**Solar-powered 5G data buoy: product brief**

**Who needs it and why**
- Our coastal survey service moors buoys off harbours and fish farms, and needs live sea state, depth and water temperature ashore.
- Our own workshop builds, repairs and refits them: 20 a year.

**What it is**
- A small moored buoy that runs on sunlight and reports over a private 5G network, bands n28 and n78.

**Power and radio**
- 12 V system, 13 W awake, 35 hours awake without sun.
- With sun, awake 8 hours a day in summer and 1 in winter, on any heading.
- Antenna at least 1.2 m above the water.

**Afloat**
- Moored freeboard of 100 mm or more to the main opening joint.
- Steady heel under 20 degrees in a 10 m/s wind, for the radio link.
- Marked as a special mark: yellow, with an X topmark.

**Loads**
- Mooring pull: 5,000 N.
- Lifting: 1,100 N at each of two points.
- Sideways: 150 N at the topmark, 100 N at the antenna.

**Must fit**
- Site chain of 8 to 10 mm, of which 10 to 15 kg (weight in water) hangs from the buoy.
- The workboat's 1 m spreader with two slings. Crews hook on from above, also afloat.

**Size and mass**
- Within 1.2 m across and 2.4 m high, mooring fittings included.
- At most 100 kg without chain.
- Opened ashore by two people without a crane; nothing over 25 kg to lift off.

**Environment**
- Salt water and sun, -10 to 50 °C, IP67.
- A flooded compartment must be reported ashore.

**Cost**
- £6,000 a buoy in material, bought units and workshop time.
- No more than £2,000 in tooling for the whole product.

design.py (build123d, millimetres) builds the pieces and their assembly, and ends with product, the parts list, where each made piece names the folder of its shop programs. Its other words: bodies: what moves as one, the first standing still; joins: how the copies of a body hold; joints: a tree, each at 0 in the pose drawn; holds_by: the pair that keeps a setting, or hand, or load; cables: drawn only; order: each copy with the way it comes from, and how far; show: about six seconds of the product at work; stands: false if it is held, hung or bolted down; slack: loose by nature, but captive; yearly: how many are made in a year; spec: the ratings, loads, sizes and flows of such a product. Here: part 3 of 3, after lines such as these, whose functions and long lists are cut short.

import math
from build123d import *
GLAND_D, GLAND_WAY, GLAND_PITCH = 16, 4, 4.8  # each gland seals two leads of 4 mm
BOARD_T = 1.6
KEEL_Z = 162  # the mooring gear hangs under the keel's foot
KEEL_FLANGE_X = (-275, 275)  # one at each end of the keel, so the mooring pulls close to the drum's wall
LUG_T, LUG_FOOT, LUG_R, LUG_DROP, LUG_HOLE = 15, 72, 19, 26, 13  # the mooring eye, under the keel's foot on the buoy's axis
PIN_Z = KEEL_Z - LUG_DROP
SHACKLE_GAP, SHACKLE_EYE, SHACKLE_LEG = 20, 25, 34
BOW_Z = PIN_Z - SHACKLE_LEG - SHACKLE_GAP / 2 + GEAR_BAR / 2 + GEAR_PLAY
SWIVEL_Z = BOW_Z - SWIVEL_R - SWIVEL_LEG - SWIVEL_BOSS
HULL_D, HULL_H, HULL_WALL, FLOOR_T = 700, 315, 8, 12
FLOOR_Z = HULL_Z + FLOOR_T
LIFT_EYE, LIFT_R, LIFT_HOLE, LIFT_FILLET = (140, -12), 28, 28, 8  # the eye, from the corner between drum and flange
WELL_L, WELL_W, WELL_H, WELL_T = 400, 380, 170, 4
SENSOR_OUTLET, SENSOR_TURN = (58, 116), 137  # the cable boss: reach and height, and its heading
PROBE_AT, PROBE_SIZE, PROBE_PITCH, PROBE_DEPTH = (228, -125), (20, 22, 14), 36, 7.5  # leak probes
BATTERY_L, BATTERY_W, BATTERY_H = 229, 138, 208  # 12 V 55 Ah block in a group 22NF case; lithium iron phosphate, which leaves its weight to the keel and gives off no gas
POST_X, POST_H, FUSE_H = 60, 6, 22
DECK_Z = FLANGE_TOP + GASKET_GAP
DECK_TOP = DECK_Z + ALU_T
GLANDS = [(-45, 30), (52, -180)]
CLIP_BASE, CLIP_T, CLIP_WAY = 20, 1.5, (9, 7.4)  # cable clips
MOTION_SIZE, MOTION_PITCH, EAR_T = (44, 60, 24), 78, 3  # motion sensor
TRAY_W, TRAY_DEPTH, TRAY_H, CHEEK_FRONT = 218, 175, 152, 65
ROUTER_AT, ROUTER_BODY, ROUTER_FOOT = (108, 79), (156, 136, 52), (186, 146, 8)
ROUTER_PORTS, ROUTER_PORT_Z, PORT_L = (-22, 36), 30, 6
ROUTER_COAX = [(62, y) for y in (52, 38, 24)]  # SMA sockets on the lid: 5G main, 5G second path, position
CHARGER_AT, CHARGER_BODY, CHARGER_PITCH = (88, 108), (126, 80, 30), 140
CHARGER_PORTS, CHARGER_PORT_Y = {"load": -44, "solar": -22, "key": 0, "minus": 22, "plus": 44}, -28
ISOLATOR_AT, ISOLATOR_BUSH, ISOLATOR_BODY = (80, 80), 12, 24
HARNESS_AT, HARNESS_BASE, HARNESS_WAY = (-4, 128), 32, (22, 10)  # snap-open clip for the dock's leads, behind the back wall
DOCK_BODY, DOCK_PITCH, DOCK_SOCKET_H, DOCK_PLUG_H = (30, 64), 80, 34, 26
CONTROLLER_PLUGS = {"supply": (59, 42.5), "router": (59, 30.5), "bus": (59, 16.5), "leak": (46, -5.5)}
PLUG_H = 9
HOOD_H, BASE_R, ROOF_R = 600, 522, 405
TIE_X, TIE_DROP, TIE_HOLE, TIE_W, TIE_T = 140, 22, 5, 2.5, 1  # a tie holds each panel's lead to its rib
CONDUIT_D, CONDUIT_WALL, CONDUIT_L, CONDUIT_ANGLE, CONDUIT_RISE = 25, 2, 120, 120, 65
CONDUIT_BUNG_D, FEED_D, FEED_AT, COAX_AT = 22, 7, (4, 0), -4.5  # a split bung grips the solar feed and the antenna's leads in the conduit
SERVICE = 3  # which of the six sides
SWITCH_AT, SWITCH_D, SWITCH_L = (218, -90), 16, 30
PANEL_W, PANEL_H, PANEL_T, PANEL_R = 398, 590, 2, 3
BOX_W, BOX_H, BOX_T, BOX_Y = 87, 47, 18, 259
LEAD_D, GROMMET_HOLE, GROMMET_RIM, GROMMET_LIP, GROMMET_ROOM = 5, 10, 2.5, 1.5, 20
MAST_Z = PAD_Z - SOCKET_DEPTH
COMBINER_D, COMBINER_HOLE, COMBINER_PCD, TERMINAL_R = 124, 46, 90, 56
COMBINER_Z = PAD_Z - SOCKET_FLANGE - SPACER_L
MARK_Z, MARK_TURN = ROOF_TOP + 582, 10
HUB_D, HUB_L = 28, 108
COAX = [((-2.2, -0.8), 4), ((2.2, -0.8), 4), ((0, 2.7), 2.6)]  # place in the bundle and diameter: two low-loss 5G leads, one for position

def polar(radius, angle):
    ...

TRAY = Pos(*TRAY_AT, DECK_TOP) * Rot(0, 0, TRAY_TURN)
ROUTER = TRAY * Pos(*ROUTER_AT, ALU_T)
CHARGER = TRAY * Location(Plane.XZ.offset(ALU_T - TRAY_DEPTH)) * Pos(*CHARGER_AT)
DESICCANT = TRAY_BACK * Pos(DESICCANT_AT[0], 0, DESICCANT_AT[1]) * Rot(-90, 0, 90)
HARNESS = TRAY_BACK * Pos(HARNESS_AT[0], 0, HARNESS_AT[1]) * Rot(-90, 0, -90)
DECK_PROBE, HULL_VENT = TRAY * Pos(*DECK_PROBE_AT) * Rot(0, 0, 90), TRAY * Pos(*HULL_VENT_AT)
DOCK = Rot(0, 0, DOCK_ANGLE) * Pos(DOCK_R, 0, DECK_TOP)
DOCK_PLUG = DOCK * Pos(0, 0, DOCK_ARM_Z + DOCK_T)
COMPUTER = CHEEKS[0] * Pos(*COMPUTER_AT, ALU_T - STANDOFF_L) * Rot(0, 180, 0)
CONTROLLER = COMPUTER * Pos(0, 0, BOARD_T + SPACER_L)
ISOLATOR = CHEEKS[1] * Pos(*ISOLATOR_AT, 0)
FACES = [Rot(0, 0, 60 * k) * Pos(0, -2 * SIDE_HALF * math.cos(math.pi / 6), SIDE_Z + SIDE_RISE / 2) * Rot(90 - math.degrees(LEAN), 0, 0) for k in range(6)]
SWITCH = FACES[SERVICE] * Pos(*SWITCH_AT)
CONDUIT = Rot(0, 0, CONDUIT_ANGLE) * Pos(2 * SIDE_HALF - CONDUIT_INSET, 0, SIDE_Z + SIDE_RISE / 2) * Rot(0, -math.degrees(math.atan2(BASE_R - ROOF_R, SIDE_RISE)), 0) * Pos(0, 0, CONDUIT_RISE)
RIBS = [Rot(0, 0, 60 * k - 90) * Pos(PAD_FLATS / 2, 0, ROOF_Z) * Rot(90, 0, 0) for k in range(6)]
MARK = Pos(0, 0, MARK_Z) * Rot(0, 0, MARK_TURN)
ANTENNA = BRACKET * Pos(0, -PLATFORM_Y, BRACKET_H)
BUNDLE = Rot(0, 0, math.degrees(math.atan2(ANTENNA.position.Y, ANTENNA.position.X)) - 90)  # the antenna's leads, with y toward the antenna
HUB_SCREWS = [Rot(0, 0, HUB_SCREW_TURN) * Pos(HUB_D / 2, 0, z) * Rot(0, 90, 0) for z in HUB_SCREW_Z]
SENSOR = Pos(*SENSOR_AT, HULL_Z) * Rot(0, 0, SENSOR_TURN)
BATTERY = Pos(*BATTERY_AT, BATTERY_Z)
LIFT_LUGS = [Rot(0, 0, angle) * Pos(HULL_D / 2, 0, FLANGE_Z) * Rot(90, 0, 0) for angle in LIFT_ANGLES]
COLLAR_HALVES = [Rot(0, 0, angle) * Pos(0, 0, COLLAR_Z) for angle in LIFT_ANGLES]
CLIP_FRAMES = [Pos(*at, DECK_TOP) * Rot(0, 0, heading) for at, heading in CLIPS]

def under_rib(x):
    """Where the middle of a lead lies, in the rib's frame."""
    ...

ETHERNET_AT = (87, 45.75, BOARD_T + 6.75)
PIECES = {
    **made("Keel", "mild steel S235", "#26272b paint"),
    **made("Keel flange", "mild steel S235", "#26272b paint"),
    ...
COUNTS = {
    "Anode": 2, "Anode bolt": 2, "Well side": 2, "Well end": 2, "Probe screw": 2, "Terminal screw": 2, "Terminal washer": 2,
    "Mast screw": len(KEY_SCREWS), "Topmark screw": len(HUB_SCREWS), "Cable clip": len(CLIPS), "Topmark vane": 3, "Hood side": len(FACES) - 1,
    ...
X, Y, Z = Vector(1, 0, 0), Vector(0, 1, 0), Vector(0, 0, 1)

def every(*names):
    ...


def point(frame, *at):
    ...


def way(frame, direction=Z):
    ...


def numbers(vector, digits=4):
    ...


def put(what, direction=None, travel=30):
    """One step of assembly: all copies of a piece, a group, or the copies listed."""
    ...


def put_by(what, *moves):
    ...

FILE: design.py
def joined(first, second, how):
    return [[a, b, how] for a in every(first) for b in every(second)]


def run(d, finish, *corners):
    """A cable through its corners, which are rounded to 3.5 diameters or more."""
    corners = [Vector(c) for c in corners]
    through = [(corners[0], (corners[1] - corners[0]).normalized())]
    for before, corner, after in zip(corners, corners[1:], corners[2:]):
        into, out = (corner - before).normalized(), (after - corner).normalized()
        reach = max(3.5 * d * math.tan(math.radians(into.get_angle(out)) / 2), 0.3 * min((corner - before).length, (after - corner).length, 100))
        through += [(corner - into * reach, into), (corner + out * reach, out)]
    through.append((corners[-1], (corners[-1] - corners[-2]).normalized()))
    return {"d": d, "finish": finish, "through": [["buoy", numbers(at, 1), numbers(heading)] for at, heading in through]}


def on_tray(*at):
    return point(TRAY, *at)


def at_charger(port, reach):
    return [point(CHARGER, CHARGER_PORTS[port], CHARGER_PORT_Y, CHARGER_BODY[2] + PORT_L + out) for out in (reach, 0)]


def at_controller(plug, reach, aside=0):
    x, y = CONTROLLER_PLUGS[plug]
    return [point(CONTROLLER, x + aside, y, BOARD_T + PLUG_H + out) for out in (reach, 0)]


def at_router(port, reach):
    return [point(ROUTER, ROUTER_PORTS[port], -ROUTER_BODY[1] / 2 - PORT_L - out, ROUTER_PORT_Z) for out in (reach, 0)]


def at_combiner(angle, reach):
    return [Vector(*polar(COMBINER_D / 2 - 1.5 + out, angle), COMBINER_Z - BOARD_T - 4) for out in (reach, 0)]


def through_gland(k, side, below, above):
    return [Vector(*GLANDS[k], DECK_Z + z) + X * side * GLAND_PITCH / 2 for z in (-below, above)]


def through_clip(k, aside, d):
    return [point(CLIP_FRAMES[k], x, aside, CLIP_T + d / 2 + 0.2) for x in (-1.5 * CLIP_BASE, 1.5 * CLIP_BASE)]


def across_deck(side):
    """A sensor lead, from the first of its clips to below the gland."""
    aside = side * (GLAND_WAY / 2 + 0.2)
    return [through_clip(0, aside, GLAND_WAY)[0], through_clip(1, aside, GLAND_WAY)[1], (10 + 4 * side, -130, DECK_TOP + 60), *through_gland(1, side, 45, 62)[::-1]]


def down_conduit(x, y):
    return [point(CONDUIT, x, y, z) for z in (CONDUIT_L / 2 + 45, -CONDUIT_L / 2 - 45)]


def into_plug(x, y):
    return [point(DOCK_PLUG, x, y, DOCK_PLUG_H + up) for up in (70, 0)]


def from_socket(aside, out=0, over=40):
    """From the end of the dock's socket, up through the harness clip and over the tray's back."""
    x, y = HARNESS_AT[0] + aside, TRAY_DEPTH + CLIP_T + HARNESS_WAY[1] / 2 + out
    return [*(point(DOCK, out, -DOCK_BODY[1] / 2 - reach, SOCKET_LEAD_Z - aside) for reach in (0, 55)),
            on_tray(x - 60, y + 4, HARNESS_Z - aside), on_tray(x, y, HARNESS_Z - aside), on_tray(x, y, TRAY_H + over)]


def antenna_leads(k):
    """From the antenna to the dock's plug, and from its socket to the router."""
    (x, y), d = COAX[k]
    shift, over = point(BUNDLE, x, y), 40 + 8 * k
    return [run(d, "light grey rubber", ANTENNA.position + shift, point(ANTENNA, 0, 0, -31 - y) + shift, point(MARK, 0, 0, HUB_L / 2 + 19 - y) + shift, Z * (MAST_Z - 50) + shift,
                *down_conduit(COAX_AT + y, x), *into_plug(COAX_AT + y, x)),
            run(d, "light grey rubber", *from_socket(6 + x, y, over), point(ROUTER, *ROUTER_COAX[k], TRAY_H + over), point(ROUTER, *ROUTER_COAX[k], ROUTER_BODY[2] + PORT_L))]


# Rails
#   Solar, 18 V (22 V open), 3.3 A from three lit panels: panel leads 2 x 0.5 mm2, combiner (blocking diodes, 10 A fuse), feed 2 x 1.5 mm2, dock, charger.
#   Battery, 11.5 to 14.4 V, 10 A at most: terminal fuse 15 A, red 2.5 mm2, isolator, charger; black 2.5 mm2 back. To make all dead, turn the key off, lift the hood, then open the isolator.
#   Key switch, on the outside of the hood: two cores through the dock to the charger's remote input. Off stops the charging and cuts the load, for storage, transport or a restart.
#   Load, 12 V, 2 A, cut off by the charger at 11.5 V: 2 x 0.75 mm2 to the controller's supply plug, 3 A fuse on the board.
#   The controller's watchdog stays awake on 3.3 V, and switches the three rails below together: 13 W awake, for as many hours as the sun allows. A wet leak probe wakes them at once.
#   Router, 12 V, 1 A: router plug. Data by Ethernet. Two 4 mm coaxial leads for the 5G paths (2.5 dB each at 3.5 GHz) and one of 2.6 mm for position, all through the dock.
#   Computer, 5 V, 1 A: the controller's converter, through the header.
#   Sensors, 12 V, 0.15 A and RS-485: bus plug, four cores to the motion sensor and on to the water sensor. Leak probes, in hull and hood: two cores each to the leak plug.
#   Leads get their plugs once they are threaded; the controller's four plugs are all unlike. There is no motor, brake or encoder.
#   The hood's leads run in spiral wrap from the conduit's bung to the dock's plug. Nothing ties the hood to the hull: two people lift it off by its overhang. The deck can be lifted 250 mm.
# Air
#   The hull breathes through the deck into the hood, which is dried, and the hood through its large vent, 640 mm above the sea.
LUG_Z, FUSE_TOP = BATTERY_H + POST_H + 3.5, BATTERY_H + POST_H + FUSE_H
LOOP_Z, SOCKET_LEAD_Z, HARNESS_Z = FLOOR_Z + WELL_H, 20, 35
CABLES = [
    *[run(LEAD_D, "black rubber", point(face, 0, BOX_Y, PANEL_T + 4), point(face, 0, BOX_Y, -35), point(rib, *under_rib(TIE_X + 50)), point(rib, *under_rib(TIE_X - 40)), *at_combiner(60 * k - 90, 30))
      for k, (face, rib) in enumerate(zip(FACES, RIBS))],
    run(FEED_D, "black rubber", *at_combiner(CONDUIT_ANGLE, 120)[::-1], *down_conduit(*FEED_AT), *into_plug(*FEED_AT)),
    run(FEED_D, "black rubber", *from_socket(-7.3), on_tray(CHARGER_AT[0] + CHARGER_PORTS["solar"], 66, TRAY_H + 40), *at_charger("solar", 70)),
    run(GLAND_WAY, "black rubber", point(SWITCH, 0, 0, -SWITCH_L), point(SWITCH, 0, 0, -SWITCH_L - 40), *into_plug(0, -12)),
    run(GLAND_WAY, "black rubber", *from_socket(-1.5), on_tray(CHARGER_AT[0] + CHARGER_PORTS["key"], 90, TRAY_H + 40), *at_charger("key", 46)),
    *[lead for k in range(len(COAX)) for lead in antenna_leads(k)],
    run(GLAND_WAY, "red rubber", point(BATTERY, -POST_X, -23, FUSE_TOP), point(BATTERY, -POST_X, -23, FUSE_TOP + 20), point(BATTERY, -165, -16, BATTERY_H + 28), (-165, 145, LOOP_Z), (-55, 145, LOOP_Z),
        *through_gland(0, -1, 40, 100), on_tray(150, 30, 90), point(ISOLATOR, -8, 0, -62), point(ISOLATOR, -8, 0, -ISOLATOR_BODY - 7)),
    run(GLAND_WAY, "red rubber", point(ISOLATOR, 8, 0, -ISOLATOR_BODY - 7), point(ISOLATOR, 8, 0, -55), *at_charger("plus", 48)),
    run(GLAND_WAY, "black rubber", point(BATTERY, POST_X, -23, LUG_Z), point(BATTERY, POST_X, -60, LUG_Z), point(BATTERY, 165, -60, LUG_Z + 5), (165, 145, LOOP_Z), (-20, 145, LOOP_Z),
        *through_gland(0, 1, 40, 75), *at_charger("minus", 110)),
    run(LEAD_D, "black rubber", *at_charger("load", 70)[::-1], on_tray(20, 50, 130), on_tray(-75, 60, 130), *at_controller("supply", 45)),
    run(LEAD_D, "black rubber", *at_controller("router", 35)[::-1], on_tray(-66, -30, 40), *at_router(0, 35)),
    run(LEAD_D, "blue rubber", point(COMPUTER, *ETHERNET_AT), point(COMPUTER, *ETHERNET_AT) - way(TRAY, Y) * 85, on_tray(30, -50, 55), *at_router(1, 55)),
    run(GLAND_WAY, "grey rubber", *at_controller("bus", 55)[::-1], *across_deck(1), (60, -12, DECK_Z - 45), (60, -12, DECK_Z - 12), (MOTION_SIZE[0] / 2, -12, DECK_Z - 12)),
    run(GLAND_WAY, "grey rubber", (-MOTION_SIZE[0] / 2, -15, DECK_Z - 12), (-110, -15, DECK_Z - 12), (-275, 0, LOOP_Z + 40), (-275, -110, LOOP_Z), (-190, -240, LOOP_Z - 50),
        point(SENSOR, SENSOR_OUTLET[0] + 40, 0, SENSOR_OUTLET[1] + FLOOR_T), point(SENSOR, SENSOR_OUTLET[0], 0, SENSOR_OUTLET[1] + FLOOR_T)),
    run(GLAND_WAY, "grey rubber", *at_controller("leak", 68, 2.5)[::-1], *across_deck(-1)[:-1], through_gland(1, -1, 70, 0)[0], (245, -160, LOOP_Z + 50), (245, 130, LOOP_Z - 50), (305, 70, LOOP_Z - 80),
        (*PROBE_AT, LOOP_Z - 90), (*PROBE_AT, FLOOR_Z + PROBE_SIZE[2])),
    run(GLAND_WAY, "grey rubber", *at_controller("leak", 45, -2.5)[::-1], point(DECK_PROBE, 0, 85, 10), point(DECK_PROBE, 0, PROBE_SIZE[1] / 2, 10)),
]


def on_side(name, k):
    """The copies of a piece that belong to one side of the hood."""
    each = COUNTS[name] // len(FACES)
    return every(name)[each * k:each * (k + 1)]


def round_hood(name, service):
    """One copy for each side of the hood, in turn."""
    return [*every(name)[:SERVICE], *every(service), *every(name)[SERVICE:]]


# Steel is MAG welded, the tray TIG welded, polyethylene extrusion and hot-gas welded all round, in jigs; the panel bosses are spin-welded.
# The hood's mitres get a fillet of 4 mm inside and a bead outside. Its walls are cleaned and primed under the panels' tape. The hood's O-rings go in with silicone grease.
# Nuts on studs and screws have nylon inserts. Screws in tapped metal and inserts get weak thread lock, except at the battery's terminals and the anodes, which must conduct.
# Keel bolts take 12 N m, screws in inserts and the mast's cone points 2 N m.
SIDES, TAPES = round_hood("Hood side", "Service side"), round_hood("Panel tape", "Service tape")
JOINS = [
    *joined("Keel flange", "Keel", "weld"), *joined("Mooring lug", "Keel", "weld"),
    *joined("Well side", "Hull floor", "weld"), *joined("Well end", "Hull floor", "weld"), *joined("Well end", "Well side", "weld"),
    *joined("Drum", "Hull floor", "weld"), *joined("Hull flange", "Drum", "weld"), *joined("Lifting lug", "Drum", "weld"), *joined("Lifting lug", "Hull flange", "weld"),
    *joined("Lug strut", "Drum", "weld"), *joined("Lug strut", "Hull floor", "weld"), *joined("Lug strut", "Hull flange", "weld"),
    *joined("Left cheek", "Tray", "weld"), *joined("Right cheek", "Tray", "weld"),
    *[[side, other, "weld"] for k, side in enumerate(SIDES) for other in (SIDES[k - 1], "Hood floor-1", "Roof-1", "Roof ring-1", f"Roof rib-{k + 1}", *on_side("Panel boss", k))],
    *joined("Hood vent cup", "Service side", "weld"),
    *joined("Roof ring", "Roof", "weld"), *joined("Mast pad", "Roof", "weld"), *joined("Roof rib", "Roof", "weld"), *joined("Roof rib", "Mast pad", "weld"), *joined("Roof rib", "Roof ring", "weld"),
    *[["Conduit-1", side, "weld"] for side in SIDES[SERVICE:SERVICE + 2]],
    *joined("Topmark vane", "Topmark hub", "weld"), *joined("Antenna vane", "Topmark hub", "weld"),
    *joined("Tray stud", "Deck", "press"), *joined("Deck stud", "Deck", "press"), *joined("Socket stud", "Deck", "press"), *joined("Plug stud", "Dock bracket", "press"),
    *joined("Router stud", "Tray", "press"), *joined("Charger stud", "Tray", "press"), *joined("Desiccant stud", "Tray", "press"), *joined("Standoff", "Left cheek", "press"),
    *joined("Foam liner", "Battery", "press"), *joined("Mast bung", "Mast", "press"), *joined("Conduit bung", "Conduit", "press"),
    *joined("Collar half", "Drum", "press"), *joined("Collar band", "Collar half", "press"),  # the band presses the foam to the drum, to which it is also fused with hot air
    *joined("Battery pad", "Battery", "glue"), *joined("Cable clip", "Deck", "glue"), *joined("Deck probe", "Deck", "glue"), *joined("Harness clip", "Tray", "glue"),  # on foam tape
    *[[tie, rib, "tie"] for tie, rib in zip(every("Cable tie"), every("Roof rib"))],
    *[[part, panel, "glue"] for name in ("Solar cells", "Junction box") for part, panel in zip(every(name), every("Solar panel"))],  # laminated and bonded by their maker
    *[[tape, other, "glue"] for tape, side, panel in zip(TAPES, SIDES, every("Solar panel")) for other in (side, panel)],
    *[[grommet, side, "snap"] for grommet, side in zip(every("Panel grommet"), SIDES)], *joined("Mast grommet", "Topmark hub", "snap"),
]


def side_steps(k, face):
    out = way(face)
    cups = [put("Hood vent cup", -out)] if k == SERVICE else []
    return [{"group": f"side {k + 1}", "steps": [put([SIDES[k]]), put(on_side("Panel boss", k), out), *cups]}, put(f"@side {k + 1}", Vector(out.X, out.Y).normalized(), 40)]


def panel_steps(k, face):
    out, one = way(face), lambda name: [f"{name}-{k + 1}"]
    return [put(on_side("Panel insert", k), out), put(one("Panel grommet"), out), put([TAPES[k]], out), put(one("Solar panel") + one("Solar cells") + one("Junction box"), out),
            put(on_side("Panel bush", k), out), put(on_side("Panel screw", k), out)]


def from_inside(name, face):
    out = way(face)
    return put_by(name, out * -35, Vector(out.X, out.Y) * -290, Z * -HOOD_H)


OUTWARD, SERVICE_WAY = way(COMPUTER), way(FACES[SERVICE])
ORDER = [
    put("Keel"), put("Keel flange", Z), put("Mooring lug", -Z), put("Anode", Y, 90), put("Anode bolt", Y, 90), put("Keel sleeve", Z), put("Keel seal", Z),
    {"group": "hull", "steps": [
        put("Hull floor"), put("Well side", Z), put("Well end", Z, 180), put("Drum", Z, 180), put("Lug strut", Z, 300), put("Hull flange", Z),
        *[put([lug], way(at, X), 70) for lug, at in zip(every("Lifting lug"), LIFT_LUGS)], put("Deck insert", Z), put("Clamp insert", Z, 320),
        *[put([half], way(at, Y), 150) for half, at in zip(every("Collar half"), COLLAR_HALVES)], put("Collar band", -Z, 150)]},
    put("@hull", Z), *[put_by([plate], Z * 190, X * -0.2 * x, Z * 130) for plate, x in zip(every("Backing plate"), KEEL_FLANGE_X)], put("Keel washer", Z, 320), put("Keel bolt", Z, 330),
    {"group": "through-hull", "steps": [put("Sensor housing"), put("Sensor seal", Z, 110)]}, put("@through-hull", -Z, 110),
    put_by("Sensor nut", Z * 190, Y * 100, Z * 130),
    {"group": "sensor", "steps": [put("Water sensor"), put("Sensor O-ring", -Z, 40)]}, put_by("@sensor", Z * 120, Y * 30, Z * 20, Y * 10, Z * 55, Y * 60, Z * 130),
    put("Leak probe", Z, 320), put("Probe screw", Z, 320),
    put("Battery pad", Z, 320), put("Battery", Z, 320), put("Battery clamp", Z, 320), put("Clamp screw", Z, 320),
    put("Foam liner", Z, 320), put("Battery fuse", Z, 100), put("Battery lug", Z, 100), put("Terminal washer", Z, 100), put("Terminal screw", Z, 100), put("Deck gasket", Z), put("Deck spacer", Z),
    {"group": "tray", "steps": [
        put("Tray"), put("Left cheek", Z), put("Right cheek", Z), put("Router stud", -Z), put("Charger stud", way(TRAY, Y)), put("Desiccant stud", way(TRAY, -Y)), put("Standoff", -OUTWARD),
        put("Router", Z, 160), put("Router nut", Z, 160), put_by("Solar charger", way(CHARGER) * 20, Z * 100), put("Charger nut", way(CHARGER), 170),
        put_by("Isolator", way(ISOLATOR) * -35, Z * 100), put("Isolator nut", way(ISOLATOR), 40),
        put(every("Computer", "Computer sockets"), OUTWARD, 50), put("Stack spacer", OUTWARD, 50), put("Controller board", OUTWARD, 50), put("Stack screw", OUTWARD, 50),
        put("Harness clip", way(HARNESS)), put("Desiccant", way(DESICCANT)), put("Desiccant nut", way(DESICCANT), 40)]},
    {"group": "deck", "steps": [
        put("Deck"), put("Tray stud", -Z), put("Socket stud", -Z), put("Deck stud", Z), put("Gland", Z), put("Gland nut", -Z), put("Motion sensor", -Z), put("Deck nut", -Z),
        put("Hull vent", Z), put("Bulkhead nut", -Z), put("Dock socket", Z), put("Socket nut", Z, 50), put("Cable clip", Z), put("Deck probe", Z), put("@tray", Z), put("Tray nut", Z, 160)]},
    put("@deck", Z, 50), put("Deck sealing washer", Z, 170), put("Deck screw", Z, 170), put("Inner hood O-ring", Z, 170), put("Outer hood O-ring", Z, 170),
    {"group": "topmark", "steps": [
        put("Topmark hub"), *[put([copy], way(MARK * Rot(0, 0, turn), X)) for copy, turn in zip(every("Topmark vane", "Antenna vane"), (0, 90, 270, 180))], put("Mast grommet", Z),
        put("Antenna bracket", Z, 200), put("Bracket screw", way(MARK, -Y)), put("Antenna stay", way(MARK, Y), 300), put("Bracket washer", way(MARK, Y)), put("Bracket nut", way(MARK, Y)),
        put("Antenna", Z, 150), put("Antenna nut", -Z, 15)]},
    {"group": "dock", "steps": [put("Dock bracket"), put("Plug stud", -Z), put("Dock plug", Z), put("Plug nut", Z, 40)]},
    {"group": "hood", "steps": [
        put("Roof"), put("Roof ring", -Z), put("Mast pad", -Z), put("Roof rib", -Z, 60), *[step for k, face in enumerate(FACES) for step in side_steps(k, face)],
        put_by("Conduit", Vector(*polar(-200, CONDUIT_ANGLE)), Z * -500), put("Hood floor", -Z), put("Hood insert", -Z), put("Guide pin", -Z), put("Pad insert", -Z, 600),
        *[put_by(what, Z * 80, way(DOCK, X) * -150, Z * -200) for what in ("Dock insert", "@dock", "Dock screw")],
        put("Hood vent", SERVICE_WAY), put("Key switch", SERVICE_WAY, 40),
        *[from_inside(nut, FACES[SERVICE]) for nut in ("Hood vent nut", "Switch nut")],
        *[step for k, face in enumerate(FACES) for step in panel_steps(k, face)],
        # The O-ring goes on to the mast while it is free, and the socket then pushes it into its seat.
        put("Mast", Z, 110), put("Mast O-ring", -Z, 600), put("Mast socket", -Z, 600), put("Socket screw", -Z, 600),
        put(["Mast screw-1"], X, 15), put(["Mast screw-2"], Y, 15), put("Mast bung", Z, 130),
        put("Combiner spacer", -Z, 600), put("Combiner board", -Z, 600), put("Combiner screw", -Z, 600), {**put("Cable tie"), "in_place": "tied"},
        put_by("Conduit bung", way(CONDUIT) * 30, Vector(*polar(-200, CONDUIT_ANGLE)), Z * -550),
        put("@topmark", Z, 120), put("Topmark screw", way(MARK * HUB_SCREWS[0]))]},
    put("@hood", Z, 220), put("Hood sleeve", -Z, 40), put("Hood washer", -Z, 40), put("Hood screw", -Z, 40),
    {"group": "mooring gear", "steps": [put("Shackle"), {
        **put_by(every("Swivel bow", "Swivel eye"), Y * -8.5, Z * 60), "turn": {"at": [0, 0, PIN_Z - SHACKLE_LEG], "axis": [1, 0, 0], "angle": 90}}]},
    put("@mooring gear", -Z, 60), put("Shackle pin", Y, 60), put("Split pin", X, 40),
]

GEAR = {"mooring": every("Swivel eye"), "swivel": every("Swivel bow"), "shackle": every("Shackle", "Shackle pin", "Split pin")}

product = {
    "name": "Solar 5G data buoy",
    "yearly": 20,
    "pieces": PIECES,
    "bodies": {**GEAR, "buoy": [copy for copy in every(*PIECES) if not any(copy in body for body in GEAR.values())]},
    "joins": JOINS,
    # The chain holds the swivel's eye; waves, wind and tide move the buoy on it. Chain and sinker belong to the site: 10 to 15 kg of chain should hang, as ballast.
    "joints": [
        {"name": "yaw", "type": "hinge", "on": "mooring", "moves": "swivel", "at": [0, 0, SWIVEL_Z], "axis": [0, 0, 1], "holds_by": "load"},
        {"name": "roll", "type": "hinge", "on": "swivel", "moves": "shackle", "at": [0, 0, BOW_Z], "axis": [1, 0, 0], "range": [-60, 60], "slack": True, "holds_by": "load"},
        {"name": "pitch", "type": "hinge", "on": "shackle", "moves": "buoy", "at": [0, 0, PIN_Z], "axis": [0, 1, 0], "range": [-90, 90], "slack": True, "holds_by": "load"},
    ],
    "cables": CABLES,
    "order": ORDER,
    "show": [
        {"move": {"pitch": 14, "roll": -6, "yaw": 40}, "seconds": 1.3},
        {"move": {"pitch": -14, "roll": 8, "yaw": 130}, "seconds": 1.8},
        {"move": {"pitch": 10, "roll": -10, "yaw": 200}, "seconds": 1.7},
        {"move": {"pitch": 0, "roll": 0, "yaw": 220}, "seconds": 1.2},
    ],
    "stands": False,  # it floats, and its keel rights it
    "spec": {"grams": 95000, "size": [2 * BASE_R, None, KEEL_Z + 1930], "volts": 12, "watts": 13, "run_hours": 35, "ip": 67, "use": "outdoor, wet, salt water", "celsius": [-10, 50],
             "loads": [{"on": "Mooring lug-1", "newtons": 5000, "way": [0, 0, -1], "at": [0, 0, PIN_Z - LUG_HOLE / 2]},
                       {"on": "Lifting lug-1", "newtons": 1100, "way": [0, 0, 1], "at": numbers(point(LIFT_LUGS[0], LIFT_EYE[0], LIFT_EYE[1] + LIFT_HOLE / 2), 1)},
                       {"on": "Topmark hub-1", "newtons": 150, "way": [1, 0, 0], "at": [0, 0, MARK_Z]},
                       {"on": "Antenna-1", "newtons": 100, "way": numbers(way(MARK, -Y)), "at": numbers(point(ANTENNA, 0, 0, 75), 1)}]},
}
